Our robotics centre studies two-handed sorting and handling. We need a two-armed robot that stands on a bench, with a gripper on each arm and a camera head, for our own experiments and for partner labs.

1. Quantity: 20 a year.
2. It takes cartons and bottles up to 70 mm wide out of open bins and sets them down. The hand must be able to approach from any angle.
3. Each arm carries 5 kg at its tool face, gripper counted in, or 2.5 kg held in the gripper, anywhere within reach. Grip: 140 N a finger.
4. Reach from shoulder to wrist: at least 550 mm. Hand speed at full stretch: 1.5 m/s. It returns to a point within 0.1 mm.
5. It bolts to the bench with M8 and covers at most 400 x 350 mm of it, leads not counted. Apart from the arms, it stays under a shelf at 900 mm. Two people lift it: 40 kg at most.
6. The arms must take our present tools: six M4 screws on a 49 mm circle, a 31.5 mm boss up to 3 mm high, and a through hole for a 4 mm pin, on that circle midway between two screws.
7. It carries our depth camera (90 x 25 x 25 mm, two M3 threads 45 mm apart in its back), which must follow both hands.
8. It houses our computer (110 x 110 x 72 mm, 60 W, M3 threads on a 90 mm square).
9. Supply: 24 V DC, 50 A at most, 500 W in steady work.
10. No lead may hang along the arms between shoulder and wrist; it would catch on the bins.
11. Emergency stop to ISO 13850, also from outside the arms' reach. If power fails, arms and loads must not fall.
12. Dry rooms, 10 to 35 °C, eight hours a day.
13. Aim: 18,000 euro each, and 20,000 euro for all tooling.
14. Our workshop turns, mills, grinds, cuts and folds sheet, welds, prints and assembles electronics. Foundries, moulders, forges, extruders, gear cutters, finishers and board makers supply the rest.

---

**What the shoulders have to hold**

An approach from any angle asks for six axes an arm. I set 260 mm from shoulder to elbow, 240 to the first wrist axis and 116 on to the last: 616 mm, against the 550 asked. With the wrist turned the worst way, the tool face lies 641 mm from the shoulder's second axis. There 5 kg ask 5 x 9.81 x 0.641 = 31 N m, and my estimate of the links' weight adds 22, so that axis must hold about 53 N m. The first axis needs about 55, since the arm also stands off to one side. The same sum gives 27 N m at the elbow and 8 at the first wrist axis.

The gripped load is lighter but further out, with the pads 258 mm from the fifth axis. That puts them 283 mm from the fourth: 2.5 x 9.81 x 0.283 = 6.9 N m, plus about 3.2 for gripper and last joint. The wrist therefore needs 10.1 N m.

**Twelve joints from three sizes**

One joint size throughout would put shoulder weight at the wrist; six sizes would mean six sets of castings and reducers. Three sizes, with barrels of 94, 82 and 70 mm, serve all twelve joints and keep tooling down. They are rated 60, 30 and 11 N m.

Planetary gears would be cheaper, but 0.1 degree of backlash is 1.1 mm at 641 mm. I take strain wave reducers, 100:1 in the shoulder and 80:1 beyond. The flexspline is fixed and the circular spline drives, so the large joint really turns 101:1. Its 264 W motor gives 0.84 N m at 3,000 rpm; with 70% passed on, that is 59 N m against the 55 needed. At that speed the hand moves at 3.1 rad/s x 0.616 m = 1.9 m/s. An encoder on the output reads 18 bits, or 0.015 mm at the hand.

Stock reducers with an output bearing are as wide as my barrels, so these are made to order. I accept that dependence on one gear maker to keep the arm slim.

Leads outside the arm would be easiest to fit, but they would catch on the bins. Every joint is therefore hollow, with a cable tube of 9 mm bore that turns with the output. Two supply wires and a bus pair run through it from drive board to drive board.

When power goes, a spring pushes a pin into a toothed star on the motor shaft. The star is held only by friction, so it slips before a fast stop can overload the reducer. In the large joint, 0.35 x 90 N x 2 faces x 12.5 mm gives 0.78 N m, or 79 N m at the output, more than the load. Driven backward, the reducer feels up to 79 / 0.7 = 113 N m of its peak of 120; as the 70% is assumed, that must be measured before release. A pin may have to wait for a gap, up to a sixth of a motor turn. Over all joints that lets a gripped load sink by about 20 mm at full reach.

The housings are tees with crossing bores and inner ribs. Milling them from solid wastes most of the block, and die-casting tools would swallow the tooling budget. At 40 to 120 a year of each size, A356 investment castings with milled seats suit. The cranked forearm is sand-cast round one core. The upper arm is straight, so it is turned from tube; its waist is 71 mm across with a 2.5 mm wall, and 53 N m over 8,900 mm³ is 6 MPa. Links plug together by spigots with radial screws, and a pin lets each in one way only.

**Hands that keep their height**

Linkage fingers swing in an arc, which is awkward over a bin's floor. I use two jaws on straight rails, driven by one pinion between two racks. Each moves 40 mm, so the hand opens to 80. The gear motor's 2.4 N m on an 8 mm pitch radius gives 300 N, 150 a finger. With friction of 0.5, two pads at 140 N hold 140 N against the load's 25. The force acts about 66 mm above the slides and tips each jaw with 9 N m, so two blocks share it.

The gripper plugs in at the wrist through an outside lead, coiled on top of the gripper. That makes tool changes easy, but the coil can still catch; a smooth cover isn't in the model yet and must be added.

**A frame round its own cabinet**

A cast column would need a pattern and a separate cabinet. Four 40 mm aluminium profiles between two plates need little more than sawing, reaming and tapping, and the cabinet stands between them. A plate on each side carries an arm, with its axis 410 mm above the bench. An arm stretched sideways with its load bends that plate with about 75 N m; the slot nuts, 90 mm apart, take 75 x 112 / 212 / 0.09 = 440 N each on the front post, which lies nearer.

With both loaded arms stretched forward, the robot would tip over its front edge. Ballast would break the 40 kg limit, so four M8 bolts hold the base: both shoulders braking at 113 N m pull each rear bolt with 2 x 113 / 0.272 / 2 = 415 N, and class 8.8 bears 21,000.

The front shield is vacuum-formed ABS. An injection mould nearly half a metre wide would take the whole tooling sum for 20 pieces a year. The neck and head are printed in PA12 for the same reason. Two bought servos pan the head by 80 degrees and pitch it by 60 each way. A hand that reaches the middle at full stretch passes 511 mm from the pan axis: 1.9 m/s / 0.511 m = 3.7 rad/s, or 213 degrees a second. The servos turn at 270; at 18, the head would lose the hand.

**Current, heat and stopping**

All motors of one arm at full power put out 887 W, and draw more: too much for two arms on this supply. Each arm gets a 20 A fuse, and its controller, which sits in the arm's foot, caps it at 20 A even for a moment. Bursts of 40 A would ask 2 x 40 + 6 = 86 A; without them, hard starts are slower. Two arms, 5 A for the electronics and 1 A for the head make 46 A of the 50.

That 1 A is enough for quick servos. The head weighs about 0.4 kg and sits 50 mm above its pitch axis, which asks 0.2 N m; I double it for fast starts. At 4.7 rad/s, 0.4 N m is 1.9 W a servo. If a third of what they draw gets through, both take 11 W of the 24.

The cabinet holds computer, network switch, power board, safety relay and contactors. Its fan moves 30 m³/h, which takes away 90 W with a rise of 9 K, so the air reaches 44 °C in a 35 °C room.

One stop button stands on the top plate and one on a pendant with a 3 m lead. Either first brakes the arms under power; after 0.5 s two contactors in series open and the pins drop. Braking energy goes into two resistors on each shoulder plate.

**Building and mending it**

Each motor is built as a cartridge, slid into its housing from the front, and followed by the reducer, output flange and board. The frame goes up first, then the cabinet, top plate and arms from foot to hand, then the head. The computer follows on a tray that slides out backward when the door is off, and the front shield goes on last. A joint's board lies behind its end cap. To lift it out, the link at the housing's branch must come off first, because the output encoder's set screw is reached from there. The cap's counterbores leave only 0.15 mm round the screw heads, so both hole patterns must be drilled accurately.

**Check against the brief**

- Volume: met; no process here needs more than 20 sets a year. Workshop: met, as castings, formed shield, profiles, gears and bare boards go to the suppliers named.
- Objects 70 mm wide: met, 80 mm. Any approach: six axes allow it well inside the reach, but clearance to frame and bins must still be worked out; at its edge the wrist has no choice left.
- 5 kg at the tool face: not proven yet; 55, 27 and 8 N m against 60, 30 and 11, but the shoulder's motor gives 59, just 7% over an estimate. The links must be weighed and the gearing's loss measured.
- 2.5 kg gripped: still open; on estimated weights, 10.1 N m in the wrist's worst pose against 11 rated; a rating of 10 would miss a lasting hold by about 1%. The small joints' motors give 0.2 x 81 x 0.7 = 11.3. Before the order, the gear maker must confirm 11 N m in the same space, and the 3.2 N m estimated for gripper and last joint must be checked.
- Grip 140 N: 150 before the friction of racks and slides; to be tested.
- Reach and hand speed: met, 616 mm to the last wrist axis against 550, and 1.9 m/s against 1.5.
- Return within 0.1 mm: to be tested.
- Bench area: met, 340 x 290 mm of the 400 x 350 without the pendant, with M8 bolts; above the shoulders the shield is 490 mm wide and overhangs the base.
- Height: met, 808 mm of the 900 with the head tipped.
- Mass: planned at 32 kg; my tally of the pieces points nearer 36. Both are under 40; to be weighed.
- Tools: met, six M4 on 49 mm, a recess 31.5 mm wide and 4 deep, and the 4 mm pin midway. Computer: met, on its 90 mm square. Camera: it fits, and the head turns at 270 degrees a second against the 213 that a hand at full stretch asks. Nearer than 1.9 / 4.7 = 0.4 m such a hand outruns it, so the controllers must slow it there; whether one picture holds both hands must be worked out from the camera's angle of view.
- Supply: met, 2 x 20 + 6 = 46 A even for a moment, with the controllers' cap set before the first run. 500 W in steady work is to be tested.
- No leads along the arms: met from shoulder to wrist.
- Stop: two buttons; the one on the top plate lacks the standard's yellow background, which must be added; to be tested. Holding the arms without power: met, 79, 39 and 16 N m at the brakes against 55, 27 and 10.1, after that sink; the gripper's motor has its own brake, whose torque its maker must confirm.
- Room and duty: the cabinet's air reaches 44 °C, which must be checked against its units' data sheets; heat in the closed joints and eight-hour running are to be tested.
- Price and tooling: not costed. Three joint sizes, the formed shield and the printed head serve them. Quotes must settle both before release.

There are no torque sensors. Collisions are noticed only through motor current, which is less sensitive. An arm could injure anyone reaching in. A screen round the bench, beyond the arms' reach, must keep people out, with a door switch that works like the stop buttons; the pendant, which alone resets them, must stay outside. How far beyond, and whether the pendant's 3 m lead gets there, follows from the stopping time, still to be measured.

**Unscreened arms**

Protection for people who reach in is missed so far. The model that follows has neither the screen nor its door switch, and they hold up its release.

design.py (build123d, millimetres) builds the pieces and their assembly, and ends with product, the parts list, where each made piece names the folder of its shop programs. Its other words: bodies: what moves as one, the first standing still; joins: how the copies of a body hold; joints: a tree, each at 0 in the pose drawn; stops: copies that meet at the end of a range; couples: gears, screws, belts and cables; cables: drawn only; order: each copy with the way it comes from, and how far; show: about six seconds of the product at work; stands: false if it is held, hung or bolted down; mounted: what a wall, door or bench holds; beside: lies by the product; yearly: how many are made in a year; spec: the ratings, loads, sizes and flows of such a product; drives: what moves each axis; tools: tool points with their payload. Part 1 of 4:

FILE: design.py
"""Dual-arm tabletop manipulation robot: two six-axis arms with slide grippers and a camera head on a bench frame."""

import functools
import math
from collections import defaultdict
from dataclasses import dataclass

from build123d import *


# ------------------------------------------------------------------ arm: axes
SHOULDER_HEIGHT = 410  # J1 above the bench
MOUNT_X = 142.5  # each arm's mounting face, from the middle
FOOT_TO_SHOULDER = 162.5
UPPER_ARM = 260
FOREARM = 240
ELBOW_OFFSET = 118
WRIST_TO_FLANGE = 79.5
RANGES = [(-178, 178), (-178, 135), (-160, 145), (-178, 178), (-178, 178), (-360, 360)]  # from the stretched arm; the controller keeps the arms off the frame and off each other
POSE = {"right": (-44, -5, -107.5, -68, -26.5, 0), "left": (70.5, 106.5, 36.5, 38, 35.5, 180)}
OPENING = {"right": 78, "left": 48}
LEAD_ARCH = {"right": 70, "left": 92}  # how far each gripper's lead rises from the tool's axis
HEAD_PITCH = 45
FLANGE_PAYLOAD, PAD_PAYLOAD = 5, 2.5  # kg: the load diagram's two ends; a load in the pads lies 258 from J5, where 2.5 kg and the gripper ask 10.1 of the wrists' 11 N m

# ------------------------------------------------------------------ joints: what all three sizes share
EDGE = 0.4  # lead-in on spigots, seats and shaft ends
PLAY = 0.05  # on the diameter of plain pilots and bonded seats
TRUE_PLAY, BOND_PLAY = 0.01, 0.02  # H7/h6 pilots and the two bearing seats, which together hold the wave generator within 0.025 of the reducer's axis
SPIGOT_PLAY = 0.06  # between two links: the radial screws close it with a quarter of their preload, and the rest grips with twice the rated torque
DOWEL, DOWEL_L, DOWEL_PROUD, DOWEL_PRESS, DOWEL_PLAY = 3, 6, 1.3, 0.02, 0.02  # a radial pin in each spigot lets it in one way only
NOTCH_DEPTH, NOTCH_LEN = 2.6, 6.5  # the pin's notch, inside the ring
FACE_DOWEL, FACE_DOWEL_L = 4, 10  # under each gripper, foot and shoulder plate
BEARING_PRESS, WAVE_PRESS, HUB_PRESS = 0.01, 0.03, 0.05  # on the ground shaft: its k5 bearing seats, the wave generator, the brake hub
RING = 9  # bright ring between two barrels
RING_GAP = 0.4
RING_WALL = 4
RING_SCREW = 4.3  # radial screws, from the shoulder
SPIGOT = 8
HOUSING_WALL = 3.2
BRANCH_WALL = 6.5
LOBE_R = 3.5  # bosses behind the radial screws
BRANCH_TAPER = 2.5
CROTCH_R = 4
SEAL_LAND = 2  # wall round the seal's bore
SEAL_DEPTH = 5.5
SEAL_CORD = 1.5
SEAL_AT = 2.6
SEAT_WALL = 7  # the housing's inner flange
POST_INSET = 6.5  # cap screws, from the barrel's face
POST_R = 3
ROOT_R = 1  # where ribs and bosses meet a cast wall
POST_ANGLES = (0, 120, 240)
CAP_WALL = 1.4
CAP_FACE = 4
CAP_EDGE = 2.5
SEAM = 0.3
DISC_T, DISH, DISH_WIDTH = 1, 1, 3.5  # the dark disc lies at the bottom of a shallow dish
FLANGE_BACK = 5  # the reducer's output face, behind the barrel's mouth
FLANGE_WEB = 3.5
PILOT, PILOT_WALL = 2, 2  # the output flange's lip round the circular spline
REDUCER_PILOT = 3  # the adapter plate's spigot, in the reducer's rigid outer ring
FLEX_WALL, FLEX_ROOM = 0.6, 1  # the flexspline, and the free room on each side of its diaphragm
REDUCER_CORD, REDUCER_GROOVE = 1, (1.35, 0.8)  # the O-ring round that spigot; its recess in the reducer, wide and deep
PLATE_FLANGE, PLATE_SPIGOT, PLATE_SPIGOT_L = 2.5, 1.5, 2.2  # its ring in the case's mouth lies this far outside the stator
CASE_FLANGE = 3
CASE_WALL = 3
CASE_END = 6
END_TURNS = 3  # the stator's winding heads
SHAFT_BEARING = (20, 27, 4)  # 6704
TUBE_BEARING = (12, 18, 4)  # 6701
SHAFT_SEAL, SEAL_TRACK_D, SEAL_BOSS_D = (20, 28, 4), 19.96, 32  # the front bearing slides over the seal's ground track without scoring it
WAVE_SPRING = 0.8  # fitted height
SHAFT_BORE, NOSE_D, ROTOR_SEAT_D, COLLAR_D = 15, 18, 22, 24
WAVE_AT, WAVE_WIDTH = 1, 6  # wave generator, behind the reducer's output face
TUBE_BORE, TUBE_D, TUBE_TAIL_D = 9, 14, 11
TUBE_CORD, TUBE_GROOVE = 0.8, (1.1, 0.65)  # an O-ring under the tube bearing's inner ring keeps it from creeping; its groove, wide and deep
BUSH_BORE, BUSH_LIP, BUSH_PRESS = 8.2, 1, 0.09  # at both mouths of the tube
HUB_SEAT = 5  # the shaft's tail, behind the case
HUB_D, HUB_FLANGE_D, HUB_FLATS, HUB_END = 23, 26.4, 21.6, 15
BRAKE_TEETH, BRAKE_D, BRAKE_FROM, BRAKE_TO = 6, 31, 3, 5
BRAKE_SWING, BRAKE_FLOOR = 10, 13  # degrees that the star can turn either way with the pin in a gap; the gap's floor
LINING_T, LINING_WEAR = 1, 0.7  # a lining on each side of the star; the pressure plate can follow them this far
CLUTCH_D, PRESSURE_T, SHIM_T = 29, 1.2, 1  # the shim is chosen on the bench, from 0.2 to 2, until the star slips within 5% of its torque
SLIP_FREE, SLIP_FITTED = 10, 4  # the slip spring is squeezed by 6, so 0.1 of tolerance or wear is under 2% of its force
PRESSURE_AT = BRAKE_TO + LINING_T
CLIP_AT, CLIP_T, CLIP_GROOVE_D = PRESSURE_AT + PRESSURE_T + SLIP_FITTED + SHIM_T, 1, 22  # the ring behind the shim
ENCODER_D, ENCODER_T, ENCODER_GAP = 29, 1.7, 1.3  # each ring's face lies this far from its side of the board, 0.4 from its sensor
ENCODER_TRACKS, ENCODER_HUB = (26.1, 18.9), (18, 4.4)  # diameters of the tracks of 32 and 31 pole pairs; the output ring's hub
STANDOFF, STUD, JOINT_STANDOFF, JOINT_STUD = 15, 3, 18, 5
BOARD_T = 1.6
MOTOR_FACE, OUTPUT_FACE = JOINT_STANDOFF - ENCODER_GAP, JOINT_STANDOFF + BOARD_T + ENCODER_GAP  # the two rings, behind the case
TUBE_END = OUTPUT_FACE + ENCODER_T + ENCODER_HUB[1]
LEAD_ANGLE, SOLENOID_ANGLE = 180, 300
SOLENOID_AT, SOLENOID_EARS, PIN_D, PIN_STROKE = 20, 8, 3, 2.5
LEAD_HOLE, LEAD_COLLAR = 5, 1  # the bush's collar is this wide and high
GUARD_R, GUARD_WALL, GUARD_H, GUARD_ARC = 16.5, 1, 15.5, 90  # the wall between the motor's leads and all that spins
GUARD_FOOT, GUARD_REACH, GUARD_SCREW_R, GUARD_SCREW_ANGLE = 2, 24.5, 21, 28
BOARD_HOLE, BOARD_NOTCH = 13, 4  # round the cable tube; round a post
WASHER = 0.5  # under screws that bear on nylon


@dataclass(frozen=True)
class Board:
    """A round drive board."""
    name: str
    r: float
    hole_r: float  # its three screws
    lead_r: float  # where the motor's leads leave the case
    notch_r: float = 0  # the housing's posts, where they reach into the board
    bulge: tuple = ()  # centre and radius of a lobe between two posts, which carries two of the DC link's capacitors

    socket_r = property(lambda b: b.r - 4)  # the motor's socket


LARGE_BOARD = Board("Large drive board", r=30, hole_r=24.5, lead_r=23, bulge=((2, -14), 19.5))
SMALL_BOARD = Board("Small drive board", r=28, hole_r=19.5, lead_r=19.5, notch_r=28.5)
SOCKETS = {"plus": (21.5, 48), "minus": (21.5, -48), "branch bus": (24, -76), "tube bus": (24, -100), "brake": (24, 98)}  # radius and angle; all face the cap
LUGS, TERMINAL_HOLES = {"plus": "M3", "minus": "M4"}, {"M3": 3.2, "M4": 4.3, "M5": 5.3}  # the two poles differ, so their lugs can't be swapped
LUG_HEIGHT, SIGNAL_PLUG, MOTOR_PLUG = 4, 8, 18  # a lug on its terminal, and the mated plugs, above the board


@dataclass(frozen=True)
class Size:
    """One size of joint. Its origin is where barrel and branch cross; +z is the output, +x the branch."""
    name: str
    r: float  # barrel
    front: float  # the barrel's mouth
    branch: float  # the branch's shoulder
    rim: float  # the cap's slanted seam, on the axis
    slant: float
    back: float  # the cap's face
    disc_d: float
    screws: int  # round each spigot
    output_screws: int
    mount_screws: int
    case_d: float
    stator_len: float
    rotor_d: float
    reducer_d: float
    reducer_len: float
    mount_pcd: float
    mount_screw: int  # length of the M3 screws through the reducer
    output_d: float
    output_pcd: float
    output_thread: int
    wave_d: float  # the flexspline's bore
    board: Board
    ratio: int
    rated: float
    peak: float
    speed: float
    watts: float  # at 3000 rpm; the gearing and its seal pass on 70% of the torque
    slip_force: float  # N on the linings (friction 0.35); the star slips at 0.78, 0.49 and 0.2 N m: 79, 39 and 16 at the joint, 113, 56 and 23 with the gearing's friction
    grams: tuple  # stator, rotor, reducer's fixed part, its output, its wave generator

    output_z = property(lambda s: s.front - FLANGE_BACK)
    reducer_z = property(lambda s: s.output_z - s.reducer_len)  # the reducer's back
    case_z = property(lambda s: s.reducer_z - PLATE_FLANGE)  # the case's mouth
    seat_z = property(lambda s: s.case_z - CASE_FLANGE)  # where the cartridge bears in the housing
    head_z = property(lambda s: s.seat_z + s.mount_screw - 6.5)  # under the mounting screws' heads
    diaphragm_z = property(lambda s: s.reducer_z + REDUCER_PILOT + FLEX_ROOM)
    wave_z = property(lambda s: s.output_z - WAVE_AT)
    shaft_seal_z = property(lambda s: s.reducer_z + SHAFT_BEARING[2] + 1)  # in front of the bearing, which begins at the reducer's back
    stator_z = property(lambda s: s.reducer_z - 2)
    floor_z = property(lambda s: s.stator_z - s.stator_len - 2)  # inside the case's end
    end_z = property(lambda s: s.floor_z - CASE_END)
    board_z = property(lambda s: s.end_z - JOINT_STANDOFF)
    post_z = property(lambda s: CAP_FACE - s.back)
    stator_r = property(lambda s: s.case_d / 2 - CASE_WALL)
    spigot_r = property(lambda s: s.r - RING_WALL - SPIGOT_PLAY / 2)
    plug_z = property(lambda s: s.front + RING)  # the next link's shoulder


LARGE = Size("Large", r=47, front=57, branch=52, rim=42, slant=11, back=57, disc_d=56, screws=12, output_screws=8, mount_screws=12, case_d=70, stator_len=26, rotor_d=38,
             reducer_d=84, reducer_len=24, mount_pcd=78, mount_screw=30, output_d=68, output_pcd=60, output_thread=4, wave_d=51,
             board=LARGE_BOARD, ratio=100, rated=60, peak=120, speed=180, watts=264, slip_force=90, grams=(190, 45, 271, 199, 57))
MEDIUM = Size("Medium", r=41, front=55, branch=48, rim=38, slant=10, back=60, disc_d=48, screws=8, output_screws=8, mount_screws=8, case_d=60, stator_len=25, rotor_d=33,
              reducer_d=73, reducer_len=22, mount_pcd=67, mount_screw=25, output_d=58, output_pcd=51, output_thread=4, wave_d=43,
              board=LARGE_BOARD, ratio=80, rated=30, peak=60, speed=225, watts=170, slip_force=56, grams=(145, 35, 163, 129, 43))
SMALL = Size("Small", r=35, front=66, branch=41, rim=22, slant=26, back=50, disc_d=40, screws=6, output_screws=6, mount_screws=6, case_d=50, stator_len=15, rotor_d=28,
             reducer_d=62, reducer_len=19, mount_pcd=56, mount_screw=25, output_d=48, output_pcd=42, output_thread=3, wave_d=36,
             board=SMALL_BOARD, ratio=80, rated=11, peak=25, speed=225, watts=63, slip_force=23, grams=(58, 13, 126, 69, 33))
JOINT_SIZES = (LARGE, LARGE, MEDIUM, SMALL, SMALL, SMALL)

# ------------------------------------------------------------------ arm: foot, tubes, tool flange
FOOT_D, FOOT_BORE, FOOT_PCD, FOOT_SUNK, FOOT_BASE, FOOT_CONE = 107, 87, 97, 2, 18, 45
FOOT_LEN = FOOT_TO_SHOULDER - LARGE.plug_z
CONTROLLER_R, CONTROLLER_HOLE_R = 39, 34
CONTROLLER_SOCKETS = {"supply": (0, 15), "network": (0, -10), "resistors": (17, 6), "stop": (-15, -1), "plus": (-26, 9), "minus": (-26, -3), "bus": (-17, -14)}  # the last three face J1
RESISTOR, RESISTOR_FOOT, RESISTOR_HOLES, RESISTOR_X = (15, 49, 15), (29, 2.5), (21.4, 39.7), 64  # aluminium-housed, 50 W
THERMAL_SWITCH = (7, 16, 3.6)  # on each resistor's back
TUBE_LEN = UPPER_ARM - LARGE.branch - MEDIUM.branch
TUBE_BAND, WAIST_R, WAIST_AT, TUBE_WALL = 10.5, 35.5, 93, 2.5
BAND_SEAM, BAND_SEAM_W, BAND_SEAM_DEPTH = 9, 0.6, 0.4  # the seam that sets off each end's ring
BEND_R = ELBOW_OFFSET - MEDIUM.plug_z
FOREARM_END = FOREARM - SMALL.branch
BEND_ROWS = [(0, 41, 31), (15, 40.5, 35.5), (30, 39.5, 36), (45, 38, 34.5), (60, 36, 32.5), (75, 33.5, 30)]  # angle round the bend, radius outside, inside
STRAIGHT_ROWS = [(54, 31.5, 28), (75, 30, 26.5), (100, 29, 25.5), (125, 29, 25.5), (150, 30, 26.5), (170, 32, 28), (190, 35, 29)]  # from J3, radius outside, inside
TOOL_PCD, TOOL_REGISTER, TOOL_BORE, TOOL_HOLLOW = 49, 31.5, 20, 39  # six M4 on a 49 circle with a 31.5 register
TOOL_SCREW_ANGLE, TOOL_DOWEL_ANGLE = 15, 45
TOOL_FACE = WRIST_TO_FLANGE - SMALL.plug_z

# ------------------------------------------------------------------ gripper: origin on its face, +z toward the fingers, jaws along x
ADAPTER_LEN, ADAPTER_FLOOR, ADAPTER_BORE, TOOL_SOCKET_AT = 24.5, 4, 62, 11
BODY_W, BODY_H, BODY_L = 86, 68, 84
BODY_SPIGOT_R = ADAPTER_BORE / 2 - SPIGOT_PLAY / 2
BODY_WALL, BODY_FACE, BODY_BACK, BODY_CORNER, BODY_MOUTH = 4, 8, 4.5, 10, 49
CHANNEL_W, CHANNEL_DEPTH = 33, 1  # under the racks
BODY_CHAMFER, FLUTES, FLUTE_W, FLUTE_DEPTH = 2, (-20, -44), 8, 1.5
COVER_T, COVER_EAR = 3, 7
HATCH, HATCH_Z, HATCH_SCREWS = (36, 24, 7), -42, 28
WINDOW = (20, 12)  # under the hatch, to the board's programming pads
COVER_SCREWS = [(y, z) for y in (-29, 29) for z in (-5.5, -79)]
SIDE_SOCKET_Z = -68
GRIP_BOARD, GRIP_BOARD_Z, GRIP_BOARD_HOLES = (50, 42), -34, [(-21, 17), (21, 17), (0, -17)]
GRIP_BOARD_IN, GRIP_BOARD_OUT = (-14, -14), (20, 0)  # its sockets
GEARMOTOR = [(36, 36), (45, 26), (32, 16)]  # across and long: planetary gear, flat motor with its encoder, brake
GEARMOTOR_PCD, GEARMOTOR_PILOT, GEARMOTOR_SHAFT = 30, 20, 6
MODULE, PINION_TEETH, BACKLASH = 0.8, 20, 0.08
PITCH_R = MODULE * PINION_TEETH / 2
PINION_HUB_D, PINION_HUB, PINION_FACE, PINION_Z = 13.6, 6.5, 6.5, 1
KEY_W, KEY_TOP, KEYWAY = 2, 3.8, 4  # DIN 6885 key 2 x 2, from the axis
RAIL_Y, RAIL_W, RAIL_H, RAIL_PITCH = 24, 7, 4.8, 15  # MGN7 rail
BLOCK_L, BLOCK_W, BLOCK_TOP, BLOCK_HOLES, BLOCK_PITCH = 22.5, 17, 8, (8, 12), 23  # MGN7C; two under each jaw share the finger's 9 N m
STROKE = 40  # each jaw
BLOCK_XS = [BODY_W / 2 - STROKE - BLOCK_L / 2 - k * BLOCK_PITCH for k in range(2)]  # when shut
JAW_X, JAW_Y, JAW_T = (-46, 32), (0.5, 34), 6  # the two jaws cover racks and pinion
RACK_TEETH, RACK_W, RACK_SCREWS, RACK_SCREW_Y = 20, 8, (-37, -3), 12  # from square bar
RACK_BACK = PITCH_R - MODULE + RACK_W
RACK_FROM = -18 * math.pi * MODULE
PAD_T, PAD_W, PAD_L = 1.5, 16, 24
FINGER_T, FINGER_W, FINGER_TIP, FINGER_NECK, FINGER_HEEL, FINGER_FOOT = 13.5, 18, 83, 52, 32, 14
FINGER_Y, FINGER_SCREWS = (8, 32), [(19, 14), (19, 26)]
GROOVE_X, GROOVE_W, GROOVE_DEPTH, TONGUE_PLAY = 27, 4, 2.5, 0.3  # a tongue under the finger takes its twist
JAW_TOP, PAD_Z = BLOCK_TOP + JAW_T, FINGER_TIP - 1 - PAD_L / 2
GRIP_FORCE = 140  # N at each finger

# ------------------------------------------------------------------ frame and shield
POST, SLOT, SLOT_LIP, SLOT_ROOM, SLOT_DEPTH = 40, 8.2, 4, 20, 12  # 40 x 40 profile with 8 mm slots
SHOULDER_T, SHOULDER_H, SHOULDER_HOLE, SHOULDER_SCREW_Z = 10, 130, 54, 45
POST_X, POST_YS = MOUNT_X - SHOULDER_T - POST / 2, (-100, 112)
POSTS = [(x, y) for x in (-POST_X, POST_X) for y in POST_YS]
POST_DOWEL_Y = 7.5  # the shoulder plate's dowels, beside the post's slot
POST_PIN, POST_PIN_L, POST_PIN_AT = 8, 16, 17  # a pin in the base stands in each post's slot
BASE_T, BASE_W, BASE_Y = 10, 340, (-135, 155)
BENCH_BOLTS = [(x, y) for x in (-153, 153) for y in (-55, 137)]  # for M8
TOP_T, TOP_Z = 8, 555
STOP_AT, STOP_RECESS = (65, 108), (32, 3)  # on the top plate's rear edge, behind the neck
PENDANT, PENDANT_AT = (110, 68, 55), (150, 300)  # the operator's stop and reset, laid by on its coiled 3 m lead
POST_LEN = TOP_Z - TOP_T - BASE_T
SHIELD_Y, SHIELD_DEPTH, SHIELD_R, SHIELD_T = -130, 45, 50, 2.6
SHIELD_Z, SHIELD_WAIST, SHIELD_WING, WING_FROM = (12, 563), 170, 245, 423
BRACKET_ZS, BRACKET_W, BRACKET_H, BRACKET_T = (385, 510), 40, 30, 5  # from equal angle; above the control box, where a key reaches their screws

# ------------------------------------------------------------------ control box
BOX_X, BOX_Y, BOX_H, BOX_T, BOX_RELIEF, BOX_SEAM = 88, (-76, 84), 345, 1.5, 4, 0.4  # upright and open at the back; heights count from the base plate
BOX_FOOT, BOX_FOOT_Y = 18, (-50, 58)
BOX_SCREWS = [(x, y) for x in (-99, 99) for y in (-38, 46)]
GROMMETS, GROMMET_HOLE = [(-70, 0), (70, 0), (0, 38)], 20
FITTING_PITCH, FITTING_Z, PANEL_HOLE = 33, 322, 22.3  # a row of 22 mm fittings in the strip above the door
FITTINGS = {name: (k * FITTING_PITCH, FITTING_Z) for k, name in enumerate(("Supply inlet", "Main switch", "USB socket", "Network socket", "Pendant socket"), -2)}
BEHIND_PANEL = {"Supply inlet": 22, "Main switch": 30, "Pendant socket": 18, "USB socket": 20, "Network socket": 22, "Stop button": 36}
DOORWAY_H, DOOR_H, DOOR_FLANGE, DOOR_PLAY, CLINCH_HOLE = 290, 304, 22, 0.1, 5.4  # the doorway is as wide as the box
DOOR_TOP_SCREWS, DOOR_SIDE_SCREWS = [(x, 297) for x in (-50, 50)], [(71, z) for z in (40, 250)]  # as (x, z) and (y, z)
DIN_RAIL, DIN_RAIL_Z, DIN_SCREWS = (160, 35, 7.5), 230, (-70, 70)  # EN 60715 top-hat rail; its units have 35 free above them, and their terminals face the doorway
SAFETY_RELAY, SAFETY_RELAY_X, CONTACTOR, CONTACTOR_XS = (22.5, 98, 115), 51, (45, 58, 73), (-30, 16)
VENTS, VENT_SIZE = [(y, 55) for y in range(-56, 53, 12)], (4, 60)  # air comes in beside the computer and leaves through the fan in the roof; 30 m3/h take 90 W away with a rise of 9 K
FAN, FAN_BORE, FAN_HUB, FAN_HOLES, FAN_Y, GRILLE_PITCH = (80, 80, 25), 76, 32, 71.5, -24, 6.5
COMPUTER, COMPUTER_AT, COMPUTER_HOLES = (110, 110, 72), (-20, -15), 90
SWITCH, SWITCH_AT, SWITCH_HOLES = (28, 90, 50), (61, -5), 60
TRAY_X, TRAY_Y, TRAY_T, TRAY_SCREWS = (-75, 75), (-72, 102), 3, [(-50, 94), (50, 94)]  # its screws lie outside the door
POWER_BOARD, POWER_BOARD_Z = (150, 70), 125  # upright on the front wall
POWER_BOARD_HOLES = [(x, y) for x in (-70, 70) for y in (-30, 30)]
POWER_TERMINALS, POWER_TERMINAL_H = {"plus": (56, 22), "minus": (63, 2), "contactors": (34, 22), "switched": (12, 22)}, 8
POWER_SOCKETS = POWER_TERMINALS | {name: (x, -28) for name, x in {"left arm": -54, "right arm": -26, "head": 2, "computer": 20, "safety": 32, "fan": 44, "switch": 56}.items()}

# ------------------------------------------------------------------ neck and head; the head's origin is on its pitch axis, +y backward
NECK_Y, NECK_T, NECK_WALL = -24, 32, 3
NECK_Z, NECK_H, NECK_FOOT, NECK_TOP, NECK_KNEE, NECK_BLEND = TOP_Z + 1, 113, 84, 41, 72, 60
PITCH_Z = 686
SERVO_LEN, SERVO_NOSE, SERVO_W, SERVO_CASE, SERVO_SPAN = 51.1, 11.1, 21.4, 16.3, 20
HORN_D, HORN_PCD = 19, 13
SERVO_FACE_HOLES = [(x, y) for x in (-18, -35) for y in (-7, 7)]
SERVO_FLANK_HOLES = [(-30, -10), (-30, 10)]
HEAD_W, HEAD_T, HEAD_R, HEAD_Y, HEAD_Z, HEAD_WALL = 150, 58, 22, (-82, 96), 47, 2.5
LUG_R, LUG_T = 13, 4.5
CAMERA, CAMERA_SCREWS = (90, 25, 25), 45  # the depth camera's two M3 holes
CAMERA_WALL = 4.5  # the screws go 3 into the camera
LIGHT, LIGHT_Y = (4, 112), 29
LIGHT_BOARD, LIGHT_BOARD_BELOW, LIGHT_SOCKET = (16, 128), 8, (0, -58)
LID_T, LID_SCREWS = 3, [(x, z) for x in (-63, 63) for z in (-19, 19)]
HEAD_CABLE_AT, NECK_GROMMETS, CABLE_HOLE = (10, 45), [(-45, 64), (22, 72)], 14


# ================================================================== helpers
PITCHES = {2: 0.4, 2.5: 0.45, 3: 0.5, 4: 0.7, 5: 0.8, 6: 1, 8: 1.25}
CLEARANCE = {2: 2.4, 2.5: 2.9, 3: 3.4, 4: 4.5, 5: 5.5, 6: 6.6, 8: 9}
UP = (Align.CENTER, Align.CENTER, Align.MIN)
DOWN = (Align.CENTER, Align.CENTER, Align.MAX)
FLIP = Rot(180, 0, 0)


@dataclass(frozen=True)
class Holes:
    """Holes of one kind. At each place z points out of the metal."""
    places: list
    d: float
    depth: float
    tap: bool = False
    through: bool = True
    seat: tuple = ()  # counterbore: diameter, depth
    sink: float = 0  # 90 degree countersink: diameter
    fine: float = 0  # the pitch of a fine thread
    ream: bool = False

    pitch = property(lambda h: h.fine or PITCHES.get(h.d, 0))
    core = property(lambda h: h.d - h.pitch if h.tap else round(h.d - 0.2, 1) if h.ream else h.d)
    drilled = property(lambda h: h.depth if h.through else h.depth + 2 * h.pitch * h.tap + 0.6 * h.ream)


def drill(*kinds):
    """Cuts the holes into the part that is being built."""
    for h in kinds:
        mouth = [(h.sink / 2, 0.3), (h.sink / 2, 0), (h.d / 2, (h.d - h.sink) / 2)] if h.sink else [(h.seat[0] / 2, 0.3), (h.seat[0] / 2, -h.seat[1]), (h.d / 2, -h.seat[1])] if h.seat else [(h.d / 2, 0.3)]
        end = [(h.d / 2, -h.depth), (h.core / 2, -h.depth), (h.core / 2, -h.drilled), (0, -h.drilled)] if h.drilled > h.depth else [(h.d / 2, -h.depth - 0.5 * h.through), (0, -h.depth - 0.5 * h.through)]
        with Locations(*h.places):
            add(Solid.revolve(half_section((0, 0.3), *mouth, *end).face(), 360, Axis.Z), rotation=(0, 0, 50), mode=Mode.SUBTRACT)


def outline(*corners, plane=Plane.XY):
    """A polygon. A third number breaks that corner: a chamfer, or a radius if it is negative."""
    with BuildSketch(plane) as sketch:
        with BuildLine():
            Polyline(*[c[:2] for c in corners], close=True)
        make_face()
        for c in corners:
            if len(c) > 2:
                corner = sketch.vertices().sort_by_distance((*c[:2], 0))[0]
                chamfer(corner, c[2]) if c[2] > 0 else fillet(corner, -c[2])
    return sketch.sketch


def half_section(*corners):
    """Half the section of a round piece, from corners (r, z)."""
    return outline(*corners, plane=Plane.XZ)


def revolved(section, *holes):
    """A round piece about z, with its holes."""
    with BuildPart() as piece:
        revolve(section, Axis.Z)
        drill(*holes)
    return piece.part


def spaced(count, half_step=True):
    return [(k + 0.5 * half_step) * 360 / count for k in range(count)]


def on_circle(r, z, angles, way=1):
    """Places on a face that looks along +z, or along -z if way is -1."""
    return [Rot(0, 0, a) * Pos(r, 0, z) * (FLIP if way < 0 else Pos()) for a in angles]


def round_about(r, z, count):
    """Places on a barrel, looking outward."""
    return [Rot(0, 0, a) * Pos(r, 0, z) * Rot(0, 90, 0) for a in spaced(count)]


def facing(at, way, x=None):
    return Plane(origin=at, x_dir=x, z_dir=way).location


def polar(r, angle):
    return r * math.cos(math.radians(angle)), r * math.sin(math.radians(angle))


def ring_holes(s, z, frame=Pos()):
    """Countersunk holes through the wall that takes a spigot."""
    return Holes([frame * at for at in round_about(s.r, z, s.screws)], CLEARANCE[3], RING_WALL + 0.2, sink=7.1)


def spigot_holes(s, z, frame=Pos()):
    return Holes([frame * at for at in round_about(s.spigot_r, z, s.screws)], 3, 6.2, tap=True)


def dowel_holes(places, d, depth, tight, through=True):
    """Reamed, so that the pin is pressed in or slips in."""
    return Holes(places, d - DOWEL_PRESS if tight else d + DOWEL_PLAY, depth, through=through, ream=True)


def spigot_dowel(r, z, frame=Pos(), wall=6.2, through=True):
    """For the pin that clocks a spigot; it points along +x."""
    return dowel_holes([frame * Pos(r, 0, z) * Rot(0, 90, 0)], DOWEL, wall, True, through)


def notch(mouth, bore):
    """That pin's notch, in a ring's mouth whose z points out of the metal."""
    w = (DOWEL + DOWEL_PLAY) / 2
    return Plane(mouth) * outline((bore - 4, -w), (bore + NOTCH_DEPTH, -w, -1.3), (bore + NOTCH_DEPTH, w, -1.3), (bore - 4, w))


def notched(section, mouths, *holes):
    """A round piece that takes spigots; each mouth is a frame and the radius of its bore."""
    with BuildPart() as piece:
        revolve(section, Axis.Z)
        for mouth, bore in mouths:
            extrude(notch(mouth, bore), amount=NOTCH_LEN, dir=-Plane(mouth).z_dir, mode=Mode.SUBTRACT)
        drill(*holes)
    return piece.part


def along_branch(x):
    """A frame on the branch's axis, z outward."""
    return facing((x, 0, 0), (1, 0, 0), (0, 0, 1))


def seam_plane(s, gap=0):
    """Where cap and housing meet; its normal points into the housing."""
    return Plane(Pos(0, 0, -s.rim - gap) * Rot(0, s.slant, 0))


# ================================================================== joint pieces
@functools.cache
def housing_skin(s, stock=0):
    """The solid tee: barrel, branch, their blend, and the slanted seam."""
    with BuildPart() as skin:
        with Locations((0, 0, -s.back)):
            Cylinder(s.r, s.back + s.front + stock, align=UP)
        revolve(outline((0, 0), (0, s.r - BRANCH_TAPER), (s.branch + stock, s.r + BRANCH_TAPER * stock / s.branch), (s.branch + stock, 0)), Axis.X)
        fillet([e for e in skin.edges() if e.geom_type == GeomType.BSPLINE], CROTCH_R)
        split(bisect_by=seam_plane(s), keep=Keep.TOP)
    return skin.part


def post_section(s):
    """The three ribs that end as the cap's posts and centre it."""
    with BuildSketch() as room:
        Circle(s.r - HOUSING_WALL)
        with PolarLocations(s.r - POST_INSET / 2, len(POST_ANGLES)):
            SlotCenterToCenter(POST_INSET, 2 * POST_R, mode=Mode.SUBTRACT)
        fillet(room.vertices().filter_by(lambda v: math.hypot(v.X, v.Y) > s.r - HOUSING_WALL - 0.01 and abs(v.Y) > 0.01), ROOT_R)
    with BuildSketch() as ribs:
        with PolarLocations(s.r - POST_INSET / 2, len(POST_ANGLES)):
            Rectangle(3 * POST_INSET, 2 * (POST_R + ROOT_R))
        Circle(s.r - CAP_WALL - 0.25, mode=Mode.INTERSECT)
        add(room.sketch, mode=Mode.SUBTRACT)
    return ribs.sketch


@functools.cache
def branch_room(s, stock=0):
    """The way through the branch, with a boss behind each radial screw and behind the pin. The barrel stays whole in front of its inner flange."""
    with BuildPart() as room:
        with BuildSketch(Plane(along_branch(0))) as way_through:
            Circle(s.r - BRANCH_WALL)
            with Locations(*[polar(s.r - BRANCH_WALL, a) for a in (0, *spaced(s.screws))]):
                Circle(LOBE_R, mode=Mode.SUBTRACT)
            fillet(way_through.vertices().filter_by(lambda v: math.hypot(v.X, v.Y) > s.r - BRANCH_WALL - 0.01 and abs(v.Y) > 0.01), ROOT_R)
        extrude(amount=s.branch + SPIGOT + stock)
        with Locations((0, 0, s.seat_z - SEAT_WALL)):
            Cylinder(s.r, s.front, align=UP, mode=Mode.SUBTRACT)
    return room.part


def branch_spigot(s, stock=0):
    """The spigot on the branch, as half a section about x."""
    shoulder, r, end = s.branch + stock, s.spigot_r + stock, s.branch + SPIGOT + stock
    return outline((s.branch, 0), (s.branch, r + 1), (shoulder, r + 1), (shoulder, r, -stock), (end, r, EDGE), (end, 0)) if stock else outline((shoulder, 0), (shoulder, r), (end, r, EDGE), (end, 0))


def front_room(s, stock=0):
    """From the mouth through the inner flange. The seal's bore is cut from the solid."""
    bore, seal, seat = s.r - HOUSING_WALL - stock, s.r - SEAL_LAND, s.seat_z + stock
    cast = [(bore, s.front + stock), (bore, seat, -stock)]
    machined = [(seal + EDGE, s.front), (seal, s.front - EDGE), (seal, s.front - SEAL_DEPTH), (bore, s.front - SEAL_DEPTH), (bore, seat)]
    return half_section((0, s.front + stock), *(cast if stock else machined), (s.case_d / 2 - stock, seat, EDGE), (s.case_d / 2 - stock, s.seat_z - SEAT_WALL), (0, s.seat_z - SEAT_WALL))


def rear_room(s):
    bore, flange = s.r - HOUSING_WALL, s.seat_z - SEAT_WALL
    return half_section((0, flange), (bore, flange, -1), (bore, -s.back), (0, -s.back))


def posts(s, stock=0):
    flange = s.seat_z - SEAT_WALL
    with BuildPart() as ribs:
        extrude(Plane.XY.offset(flange) * post_section(s), amount=flange - s.post_z + stock, dir=(0, 0, -1))
    return ribs.part


def housing_form(s, stock=0):
    """The housing without its holes; with stock, the casting."""
    with BuildPart() as housing:
        add(housing_skin(s, stock))
        revolve(branch_spigot(s, stock), Axis.X)
        revolve(front_room(s, stock), Axis.Z, mode=Mode.SUBTRACT)
        revolve(rear_room(s), Axis.Z, mode=Mode.SUBTRACT)
        add(posts(s, stock))
        add(branch_room(s, stock), mode=Mode.SUBTRACT)
    return housing.part


def mount_places(s, z):
    return on_circle(s.mount_pcd / 2, z, spaced(s.mount_screws))


def housing_holes(s):
    """For the cartridge, for the cap, and round the spigot; for the pins that clock cartridge and spigot."""
    return [Holes(mount_places(s, s.seat_z), 3, SEAT_WALL, tap=True),
            Holes(on_circle(s.r - POST_INSET, s.post_z, POST_ANGLES, -1), 2.5, 6, tap=True, through=False),
            spigot_holes(s, RING_SCREW, along_branch(s.branch)),
            dowel_holes(on_circle(s.mount_pcd / 2, s.seat_z, [LEAD_ANGLE]), DOWEL, SEAT_WALL, True), spigot_dowel(s.spigot_r, RING_SCREW, along_branch(s.branch))]


def make_housing(s):
    with BuildPart() as housing:
        add(housing_form(s))
        drill(*housing_holes(s))
    return housing.part


def cap_section(s):
    skirt = -s.rim + s.r * math.tan(math.radians(s.slant))
    face, disc = -s.back, s.disc_d / 2
    return half_section((0, face + DISH + DISC_T), (disc, face + DISH + DISC_T), (disc, face + DISH), (disc + DISH_WIDTH, face), (s.r, face, -CAP_EDGE), (s.r, skirt),
                        (s.r - CAP_WALL, skirt), (s.r - CAP_WALL, s.post_z), (0, s.post_z))


def cap_holes(s):
    return Holes(on_circle(s.r - POST_INSET, -s.back, POST_ANGLES, -1), CLEARANCE[2.5], CAP_FACE, seat=(4.8, 2.6))


def make_cap(s):
    with BuildPart() as cap:
        revolve(cap_section(s), Axis.Z)
        split(bisect_by=seam_plane(s, SEAM), keep=Keep.BOTTOM)
        drill(cap_holes(s))
    return cap.part


def disc_outline(s):
    with BuildSketch() as disc:
        Circle(s.disc_d / 2 - 0.25)
    return disc.sketch


def make_cap_disc(s):
    with BuildPart() as disc:
        extrude(disc_outline(s), amount=DISC_T)
    return disc.part


def flange_section(s):
    """The bright ring, and behind it the disc with the seal's groove and the lip that centres it on the reducer. The face inside that lip takes liquid gasket."""
    disc, cup, groove, web = s.r - SEAL_LAND - 0.2, s.r - RING_WALL, s.r - SEAL_LAND - 1.25, s.output_z + FLANGE_WEB
    floor, seal, pilot, tube = s.front + 0.5, s.front - SEAL_AT, s.output_d / 2 + PLAY / 2, TUBE_BEARING[0] / 2
    lip = [(pilot, s.output_z), (pilot, s.output_z - PILOT, EDGE), (pilot + PILOT_WALL, s.output_z - PILOT, EDGE), (pilot + PILOT_WALL, s.output_z)]
    return half_section((tube, s.output_z, EDGE), *lip, (disc, s.output_z, EDGE),
                        (disc, seal - 1), (groove, seal - 1), (groove, seal + 1), (disc, seal + 1), (disc, s.front + RING_GAP),
                        (s.r, s.front + RING_GAP, EDGE), (s.r, s.plug_z, EDGE), (cup, s.plug_z, EDGE), (cup, floor), (cup - 3, floor), (cup - 5, web), (tube, web, EDGE))


def output_places(s, z):
    return on_circle(s.output_pcd / 2, z, spaced(s.output_screws, False))


def flange_holes(s):
    return [Holes(output_places(s, s.output_z + FLANGE_WEB), CLEARANCE[s.output_thread], FLANGE_WEB), ring_holes(s, s.plug_z - RING_SCREW)]


def flange_mouth(s):
    return Pos(0, 0, s.plug_z), s.r - RING_WALL


def make_output_flange(s):
    return notched(flange_section(s), [flange_mouth(s)], *flange_holes(s))


TUBE_SEAT_R, TUBE_RING_AT = TUBE_BEARING[0] / 2 - BOND_PLAY / 2, HUB_SEAT + TUBE_BEARING[2] / 2


def tube_section(s):
    """Bonded into the output flange. It slides through the third bearing, whose inner ring an O-ring grips, and passes the board; the output's ring stops on the step of its tail."""
    bore, seat, tail, ring = TUBE_BORE / 2, TUBE_SEAT_R, s.end_z - TUBE_END, s.end_z - OUTPUT_FACE
    nose, shoulder, root = s.output_z + FLANGE_WEB, s.end_z - HUB_SEAT + 0.5, TUBE_BEARING[0] / 2 - TUBE_GROOVE[1]
    a, b = (s.end_z - TUBE_RING_AT + side * TUBE_GROOVE[0] / 2 for side in (-1, 1))
    return half_section((bore, tail, 0.3), (TUBE_TAIL_D / 2 - BOND_PLAY / 2, tail, 0.3), (TUBE_TAIL_D / 2 - BOND_PLAY / 2, ring), (seat, ring), (seat, a), (root, a), (root, b), (seat, b),
                        (seat, shoulder), (TUBE_D / 2, shoulder), (TUBE_D / 2, s.output_z), (seat, s.output_z), (seat, nose, 0.3), (bore, nose, 0.3))


def make_cable_tube(s):
    return revolved(tube_section(s))


def case_section(s):
    """The rear bearing slides in its seat, against the wave spring."""
    r, seat, lip = s.case_d / 2 - PLAY / 2, SHAFT_BEARING[1] / 2 + TRUE_PLAY / 2, SHAFT_BEARING[1] / 2 - 2
    spring, stop = s.floor_z - SHAFT_BEARING[2] - WAVE_SPRING, s.stator_z - s.stator_len + END_TURNS
    mouth, recess = s.stator_r + PLATE_SPIGOT, s.case_z - PLATE_SPIGOT_L - 0.2
    return half_section((lip, s.end_z), (r, s.end_z, EDGE), (r, s.seat_z), (s.reducer_d / 2, s.seat_z, EDGE), (s.reducer_d / 2, s.case_z),
                        (mouth, s.case_z, EDGE), (mouth, recess), (s.stator_r, recess, EDGE), (s.stator_r, stop), (s.stator_r - 0.8, stop), (s.stator_r - 0.8, s.floor_z),
                        (seat, s.floor_z, EDGE), (seat, spring), (lip, spring))


def solenoid_place(s):
    return Rot(0, 0, SOLENOID_ANGLE) * Pos(SOLENOID_AT, 0, s.end_z) * FLIP


def case_holes(s):
    """Mounting screws, standoffs, the solenoid's screws, the motor's leads and their guard, and the housing's pin."""
    return [Holes([at * FLIP for at in mount_places(s, s.seat_z)], CLEARANCE[3], CASE_FLANGE),
            Holes(on_circle(s.board.hole_r, s.end_z, POST_ANGLES, -1), 2.5, CASE_END, tap=True),
            Holes([solenoid_place(s) * Pos(0, y) for y in (-SOLENOID_EARS, SOLENOID_EARS)], 2, 4.2, tap=True, through=False),
            Holes(on_circle(s.board.lead_r, s.end_z, [LEAD_ANGLE], -1), 3, CASE_END + 1, seat=(LEAD_HOLE, CASE_END + 1)),
            Holes(on_circle(GUARD_SCREW_R, s.end_z, [LEAD_ANGLE - GUARD_SCREW_ANGLE, LEAD_ANGLE + GUARD_SCREW_ANGLE], -1), 2.5, 4.2, tap=True, through=False),
            Holes(on_circle(s.mount_pcd / 2, s.seat_z, [LEAD_ANGLE], -1), DOWEL + 0.1, CASE_FLANGE)]


def make_motor_case(s):
    return revolved(case_section(s), *case_holes(s))


def adapter_plate_section(s):
    """Closes the motor, holds its front bearing and the grease seal, and centres the reducer by its rigid outer ring. It touches the flexspline nowhere."""
    seat, lip, seal, boss = SHAFT_BEARING[1] / 2 + BOND_PLAY / 2, SHAFT_BEARING[1] / 2 - 1.2, SHAFT_SEAL[1] / 2, SEAL_BOSS_D / 2
    ring, spigot, pilot = s.stator_r - 0.3, s.stator_r + PLATE_SPIGOT - TRUE_PLAY / 2, s.output_d / 2 - TRUE_PLAY / 2
    back, face, shoulder, nose = s.case_z - PLATE_SPIGOT_L, s.reducer_z + REDUCER_PILOT, s.reducer_z + SHAFT_BEARING[2], s.shaft_seal_z + SHAFT_SEAL[2]
    return half_section((seat, s.reducer_z, EDGE), (ring, s.reducer_z, -0.5), (ring, back), (spigot, back, EDGE), (spigot, s.case_z), (s.reducer_d / 2, s.case_z), (s.reducer_d / 2, s.reducer_z, EDGE),
                        (pilot, s.reducer_z), (pilot, face, EDGE), (boss, face, -1), (boss, nose, EDGE), (seal, nose, EDGE), (seal, s.shaft_seal_z), (lip, s.shaft_seal_z), (lip, shoulder), (seat, shoulder))


def adapter_plate_holes(s):
    return Holes(mount_places(s, s.reducer_z), CLEARANCE[3], PLATE_FLANGE)


def make_adapter_plate(s):
    return revolved(adapter_plate_section(s), adapter_plate_holes(s))


def shaft_seats(s):
    """Diameter, from and to, from the tail: rear bearing and brake hub, rotor, collar, its step, front bearing, the seal's track, wave generator."""
    zs = [s.end_z - HUB_SEAT, s.floor_z, s.stator_z - END_TURNS, s.reducer_z - 1, s.reducer_z, s.shaft_seal_z - 0.5, s.wave_z - WAVE_WIDTH, s.wave_z]
    journal = SHAFT_BEARING[0] + BEARING_PRESS
    return list(zip([journal, ROTOR_SEAT_D - PLAY, COLLAR_D, ROTOR_SEAT_D, journal, SEAL_TRACK_D, NOSE_D + WAVE_PRESS], zs, zs[1:]))


def shaft_section(s, stock=0):
    """With stock on the seats that are ground. The seal's track has a lead-in for its lip."""
    turned = lambda d: SHAFT_BEARING[0] + BEARING_PRESS if stock and d == SEAL_TRACK_D else d  # the wheel makes the small step to the track
    seats = [(turned(d) / 2 + stock * (d < ROTOR_SEAT_D), a, b) for d, a, b in shaft_seats(s)]
    steps = list(dict.fromkeys((r, z) for r, *ends in seats for z in ends))
    return half_section((SHAFT_BORE / 2, steps[0][1], EDGE), (*steps[0], EDGE + stock), *steps[1:-3], (*steps[-3], EDGE + stock), steps[-2], (*steps[-1], EDGE + stock), (SHAFT_BORE / 2, steps[-1][1], EDGE))


def make_rotor_shaft(s):
    return revolved(shaft_section(s))


def hub_section():
    """z runs backward from the case's end. The hub carries the brake's star against its flange, and holds the tube's bearing against the shaft's tail."""
    bore, seat, race, face = (SHAFT_BEARING[0] + BEARING_PRESS - HUB_PRESS) / 2, TUBE_BEARING[1] / 2 + PLAY / 2, HUB_SEAT + TUBE_BEARING[2], BRAKE_FROM - LINING_T
    groove = [(HUB_D / 2, CLIP_AT - 0.1), (CLIP_GROOVE_D / 2, CLIP_AT - 0.1), (CLIP_GROOVE_D / 2, CLIP_AT + CLIP_T), (HUB_D / 2, CLIP_AT + CLIP_T)]
    return half_section((bore, 0.5, 0.3), (HUB_FLANGE_D / 2, 0.5, 0.3), (HUB_FLANGE_D / 2, face), (HUB_D / 2, face), *groove, (HUB_D / 2, HUB_END, 0.3),
                        (seat, HUB_END, 0.3), (seat, race + 1.5), (seat - 0.8, race + 1.5), (seat - 0.8, race), (seat, race), (seat, HUB_SEAT), (bore, HUB_SEAT))


FLATS_FROM = PRESSURE_AT - LINING_WEAR

def make_brake_hub():
    """Two flats drive the pressure plate."""
    with BuildPart() as hub:
        revolve(hub_section(), Axis.Z)
        with Locations(*[Rot(0, 0, a) * Pos(0, HUB_FLATS / 2, FLATS_FROM) for a in (0, 180)]):
            Box(HUB_D, HUB_D, HUB_END, align=(Align.CENTER, Align.MIN, Align.MIN), mode=Mode.SUBTRACT)
    return hub.part


def star_outline():
    """The pin drops into one of its gaps. A flank lies parallel to the pin when it meets it, so the load can't push the pin out."""
    swing = math.radians(BRAKE_SWING)
    flank = [(x, (PIN_D / 2 + x * math.sin(swing)) / math.cos(swing)) for x in (HUB_D / 2, BRAKE_D / 2 + 1)]
    gap = outline(*flank, *[(x, -y) for x, y in flank[::-1]])
    with BuildSketch() as star:
        Circle(BRAKE_D / 2)
        with PolarLocations(0, BRAKE_TEETH):
            add(gap, mode=Mode.SUBTRACT)
        Circle(BRAKE_FLOOR)
        fillet(star.vertices().filter_by(lambda v: math.hypot(v.X, v.Y) < BRAKE_FLOOR + 0.01 and abs(v.Y) > 0.01), 0.4)
        Circle(HUB_D / 2 + 0.1, mode=Mode.SUBTRACT)
    return star.sketch


def make_brake_star():
    """Only its linings' friction holds it on the hub: caught at speed, it slips and brakes the joint under the reducer's peak torque."""
    with BuildPart() as star:
        extrude(star_outline(), amount=BRAKE_TO - BRAKE_FROM, dir=(0, 0, 1))
    return star.part


def pressure_plate_outline():
    with BuildSketch() as bore:
        Circle(HUB_D / 2 + 0.1)
        Rectangle(CLUTCH_D, HUB_FLATS + 0.2, mode=Mode.INTERSECT)
    with BuildSketch() as plate:
        Circle(CLUTCH_D / 2)
        add(bore.sketch, mode=Mode.SUBTRACT)
    return plate.sketch


def make_pressure_plate():
    """It turns with the hub, so nothing rubs on the slip spring."""
    with BuildPart() as plate:
        extrude(pressure_plate_outline(), amount=PRESSURE_T, dir=(0, 0, 1))
    return plate.part


def guard_holes():
    return Holes(on_circle(GUARD_SCREW_R, GUARD_FOOT, (-GUARD_SCREW_ANGLE, GUARD_SCREW_ANGLE)), CLEARANCE[2.5], GUARD_FOOT)


def make_brake_guard():
    """z runs backward from the case's end, x toward the motor's leads. They rise outside its wall, through a slot in the foot, which holds their bush down."""
    outer, radial = GUARD_R + GUARD_WALL, (Align.MIN, Align.CENTER, Align.MIN)
    section = half_section((GUARD_R, 0), (GUARD_REACH, 0), (GUARD_REACH, GUARD_FOOT), (outer, GUARD_FOOT), (outer, GUARD_H, -0.4), (GUARD_R, GUARD_H))
    with BuildPart() as guard:
        revolve(Rot(0, 0, -GUARD_ARC / 2) * section, Axis.Z, GUARD_ARC)
        Box(GUARD_REACH, LEAD_HOLE + 2 * LEAD_COLLAR + 0.5, LEAD_COLLAR, align=radial, mode=Mode.SUBTRACT)
        with Locations((outer, 0, 0)):
            Box(GUARD_REACH, LEAD_HOLE - 0.8, GUARD_FOOT, align=radial, mode=Mode.SUBTRACT)
        drill(guard_holes())
    return guard.part


def bare_board(shape, holes, middle=0, bores=()):
    """A board without its parts; bores are the places and diameters of holes for pegs and terminal screws"""
    with BuildPart() as board:
        with BuildSketch():
            if isinstance(shape, tuple):
                RectangleRounded(*shape, 2)
            else:
                add(shape) if isinstance(shape, Sketch) else Circle(shape)
            if middle:
                Circle(middle / 2, mode=Mode.SUBTRACT)
            if holes:
                with Locations(*holes):
                    Circle(2.7 / 2, mode=Mode.SUBTRACT)
            for at, d in bores:
                with Locations(at):
                    Circle(d / 2, mode=Mode.SUBTRACT)
        extrude(amount=BOARD_T)
    return board.part


def drive_board_outline(b):
    with BuildSketch() as shape:
        Circle(b.r)
        if b.bulge:
            with Locations(b.bulge[0]):
                Circle(b.bulge[1])
        if b.notch_r:
            with Locations(*[polar(b.notch_r, a) for a in POST_ANGLES]):
                Circle(BOARD_NOTCH, mode=Mode.SUBTRACT)
    return shape.sketch


def drive_board_holes(b):
    return [polar(b.hole_r, a) for a in POST_ANGLES]


def make_drive_board(b):
    return bare_board(drive_board_outline(b), drive_board_holes(b), BOARD_HOLE, [(polar(*SOCKETS[wire]), TERMINAL_HOLES[size]) for wire, size in LUGS.items()])


# ------------------------------------------------------------------ bought for the joints
def sleeve(bore, outside, z0, z1, inner=(0.3,), outer=(0.3,)):
    """A plain ring, with the edges of its bore and of its outside broken."""
    return revolved(half_section((bore / 2, z0, *inner), (outside / 2, z0, *outer), (outside / 2, z1, *outer), (bore / 2, z1, *inner)))


def make_stator(s):
    """Laminations between two winding heads."""
    bore, r, a, b = s.rotor_d / 2 + 0.4, s.stator_r - PLAY / 2, s.stator_z - s.stator_len, s.stator_z
    return revolved(half_section((bore + 0.8, a, 1), (r - 1.3, a, 1), (r - 1.3, a + END_TURNS), (r, a + END_TURNS, 0.3), (r, b - END_TURNS, 0.3), (r - 1.3, b - END_TURNS),
                                 (r - 1.3, b, 1), (bore + 0.8, b, 1), (bore + 0.8, b - END_TURNS), (bore, b - END_TURNS), (bore, a + END_TURNS), (bore + 0.8, a + END_TURNS)))


def make_rotor(s):
    return sleeve(ROTOR_SEAT_D, s.rotor_d, s.stator_z - s.stator_len + END_TURNS, s.stator_z - END_TURNS)


def make_flexspline(s):
    """The reducer's fixed part: the crossed-roller bearing's outer ring, which takes the pilot and its O-ring, and the hat-shaped flexspline."""
    r, pilot, cup, (wide, deep) = s.reducer_d / 2, s.output_d / 2, s.wave_d / 2, REDUCER_GROOVE
    race, brim = pilot + 0.1, s.diaphragm_z + FLEX_WALL
    return revolved(half_section((pilot, s.reducer_z + deep, 0.2), (pilot + wide, s.reducer_z + deep), (pilot + wide, s.reducer_z), (r, s.reducer_z, EDGE), (r, s.head_z, EDGE), (race, s.head_z), (race, brim),
                                 (cup + FLEX_WALL, brim, -FLEX_WALL), (cup + FLEX_WALL, s.wave_z), (cup, s.wave_z), (cup, s.diaphragm_z, -2 * FLEX_WALL), (pilot, s.diaphragm_z)),
                    Holes(mount_places(s, s.head_z), CLEARANCE[3], s.head_z - s.reducer_z))


def spline_holes(s):
    return Holes(output_places(s, s.output_z), s.output_thread, 8, tap=True, through=False)


def make_circular_spline(s):
    """The reducer's output: the circular spline on the crossed-roller bearing's inner ring. Behind its teeth it stands clear of the flexspline."""
    teeth, back, run_out = s.wave_d / 2 + FLEX_WALL + 0.1, s.diaphragm_z + FLEX_WALL + FLEX_ROOM, s.wave_z - WAVE_WIDTH - 1
    return revolved(half_section((teeth + 0.5, back, EDGE), (s.output_d / 2, back), (s.output_d / 2, s.output_z, EDGE), (teeth, s.output_z, EDGE), (teeth, run_out), (teeth + 0.5, run_out)), spline_holes(s))


def make_wave_generator(s):
    """A hub, a thin web, and the cam with its flexible bearing."""
    bore, hub, rim, r, a, b = NOSE_D / 2, NOSE_D / 2 + 3, s.wave_d / 2 - 5, s.wave_d / 2 - 0.05, s.wave_z - WAVE_WIDTH, s.wave_z
    side = lambda z, web: [(bore, z, 0.3), (hub, z), (hub, web), (rim, web), (rim, z), (r, z, 0.3)]
    return revolved(half_section(*side(a, a + 2), *side(b, b - 2)[::-1]))


def make_shaft_seal():
    """Its lip points to the grease, along +z, and is drawn a little into the track."""
    r, lip, width = SHAFT_SEAL[1] / 2 + 0.05, SHAFT_SEAL[0] / 2 - 0.15, SHAFT_SEAL[2]
    return revolved(half_section((lip + 1.2, 0), (r, 0, 0.3), (r, width), (r - 1.1, width), (r - 1.1, 1.1), (lip + 1.7, 1.1), (lip + 0.8, width - 0.6), (lip, width - 1.2)))


def make_bearing_ring(size, outer):
    bore, outside, width = size
    parting, play = (bore + 0.6 * (outside - bore)) / 2, 0.03 * outer
    race = [(parting + play, z) for z in (0, width / 2 - 0.8 - play, width / 2 + 0.8 + play, width)]
    race[2:2] = [(parting + play + 0.4, width / 2 + side * (0.4 + play)) for side in (-1, 1)]
    seat = (outside if outer else bore) / 2
    return revolved(half_section(*race, (seat, width, 0.3), (seat, 0, 0.3)))


def make_wave_spring():
    return sleeve(SHAFT_BEARING[1] - 2.6, SHAFT_BEARING[1] - 0.6, 0, WAVE_SPRING, (), ())


def make_lining():
    return sleeve(HUB_D + 0.4, HUB_FLANGE_D, 0, LINING_T, (), ())


def make_slip_spring():
    return sleeve(HUB_D + 0.6, CLUTCH_D - 0.4, PRESSURE_AT + PRESSURE_T, CLIP_AT - SHIM_T, (), ())


def make_shim():
    return sleeve(HUB_D + 0.1, CLUTCH_D, CLIP_AT - SHIM_T, CLIP_AT, (), ())


def make_retaining_ring():
    return sleeve(CLIP_GROOVE_D, HUB_FLANGE_D + 0.2, CLIP_AT, CLIP_AT + CLIP_T, (), ())


def make_motor_ring():
    """On the hub's end, with its two coded tracks toward the board's underside."""
    skirt, bore = HUB_END - 1.5, ENCODER_TRACKS[1] / 2 - 1.5
    return revolved(half_section((HUB_D / 2 + PLAY / 2, skirt, 0.3), (HUB_FLANGE_D / 2, skirt), (HUB_FLANGE_D / 2, HUB_END), (ENCODER_D / 2, HUB_END), (ENCODER_D / 2, MOTOR_FACE),
                                 (bore, MOTOR_FACE), (bore, HUB_END), (HUB_D / 2 + PLAY / 2, HUB_END)))


def output_ring_holes():
    """Its set screw is reached through the branch."""
    return Holes([Pos(ENCODER_HUB[0] / 2, 0, TUBE_END - ENCODER_HUB[1] / 2) * Rot(0, 90, 0)], 2.5, (ENCODER_HUB[0] - TUBE_TAIL_D) / 2, tap=True)


def make_output_ring():
    """On the tube's tail, with its two coded tracks toward the board's top."""
    bore, hub, back = TUBE_TAIL_D / 2, ENCODER_HUB[0] / 2, OUTPUT_FACE + ENCODER_T
    return revolved(half_section((bore, OUTPUT_FACE, 0.2), (ENCODER_D / 2, OUTPUT_FACE), (ENCODER_D / 2, back), (hub, back), (hub, TUBE_END, 0.3), (bore, TUBE_END)), output_ring_holes())


def make_tube_bush():
    """z = 0 is the tube's mouth. The wires twist on its rounded lip."""
    bore, r, lip = BUSH_BORE / 2, TUBE_BORE / 2 + BUSH_PRESS / 2, TUBE_TAIL_D / 2 - 0.1
    return revolved(half_section((bore, -5), (r, -5, 0.2), (r, 0), (lip, 0), (lip, BUSH_LIP), (bore, BUSH_LIP, -0.9)))


def make_dowel(d, length):
    return revolved(half_section((0, 0), (d / 2, 0, 0.1 * d), (d / 2, length, 0.1 * d), (0, length)))


PIN_AT = facing((3, 0, (BRAKE_FROM + BRAKE_TO) / 2), (-1, 0, 0))  # the back of the brake's pin, in the solenoid
PIN_L, PLUNGER = 7.1, (4, 1.5)


def make_solenoid():
    with BuildPart() as solenoid:
        Box(8, 11, 9, align=UP)
        with BuildSketch():
            SlotCenterToCenter(2 * SOLENOID_EARS, 4.4, rotation=90)
            with Locations((0, -SOLENOID_EARS), (0, SOLENOID_EARS)):
                Circle(1.1, mode=Mode.SUBTRACT)
        extrude(amount=1.5)
        with Locations(PIN_AT):
            Cylinder(PIN_D / 2 + PLAY / 2, PIN_L, align=UP, mode=Mode.SUBTRACT)
            Cylinder(PLUNGER[0] / 2 + 0.1, PLUNGER[1] + PIN_STROKE, align=UP, mode=Mode.SUBTRACT)
    return solenoid.part


def make_brake_pin():
    """The coil holds it back; without power the solenoid's spring drives it into a gap of the star."""
    with BuildPart() as pin:
        Cylinder(PIN_D / 2, PIN_L, align=UP)
        Cylinder(PLUNGER[0] / 2, PLUNGER[1], align=UP)
    return pin.part


def make_lead_bush():
    """z = 0 is the outside of the motor case's end."""
    r, collar = LEAD_HOLE / 2, LEAD_HOLE / 2 + LEAD_COLLAR
    return revolved(half_section((r - 0.6, -CASE_END - 0.5), (r, -CASE_END - 0.5, 0.3), (r, 0), (collar, 0), (collar, LEAD_COLLAR), (r - 0.6, LEAD_COLLAR)))


def make_o_ring(r, cord):
    with BuildPart() as ring:
        Torus(r, cord / 2)
    return ring.part


def make_seal(s):
    return make_o_ring(s.r - SEAL_LAND - 0.625, SEAL_CORD)


def make_reducer_seal(s):
    return make_o_ring(s.output_d / 2 + REDUCER_CORD / 2, REDUCER_CORD)


def make_tube_ring():
    return make_o_ring((TUBE_BEARING[0] - TUBE_GROOVE[1]) / 2, TUBE_CORD)


def make_standoff(length, stud):
    with BuildPart() as standoff:
        with BuildSketch():
            RegularPolygon(2.25, 6, major_radius=False)
        extrude(amount=length)
        Cylinder(1.25, stud, align=DOWN)
        drill(Holes([Pos(0, 0, length)], 2.5, 6))
    return standoff.part


def make_washer(bore, outside):
    return sleeve(bore, outside, 0, WASHER, (), ())
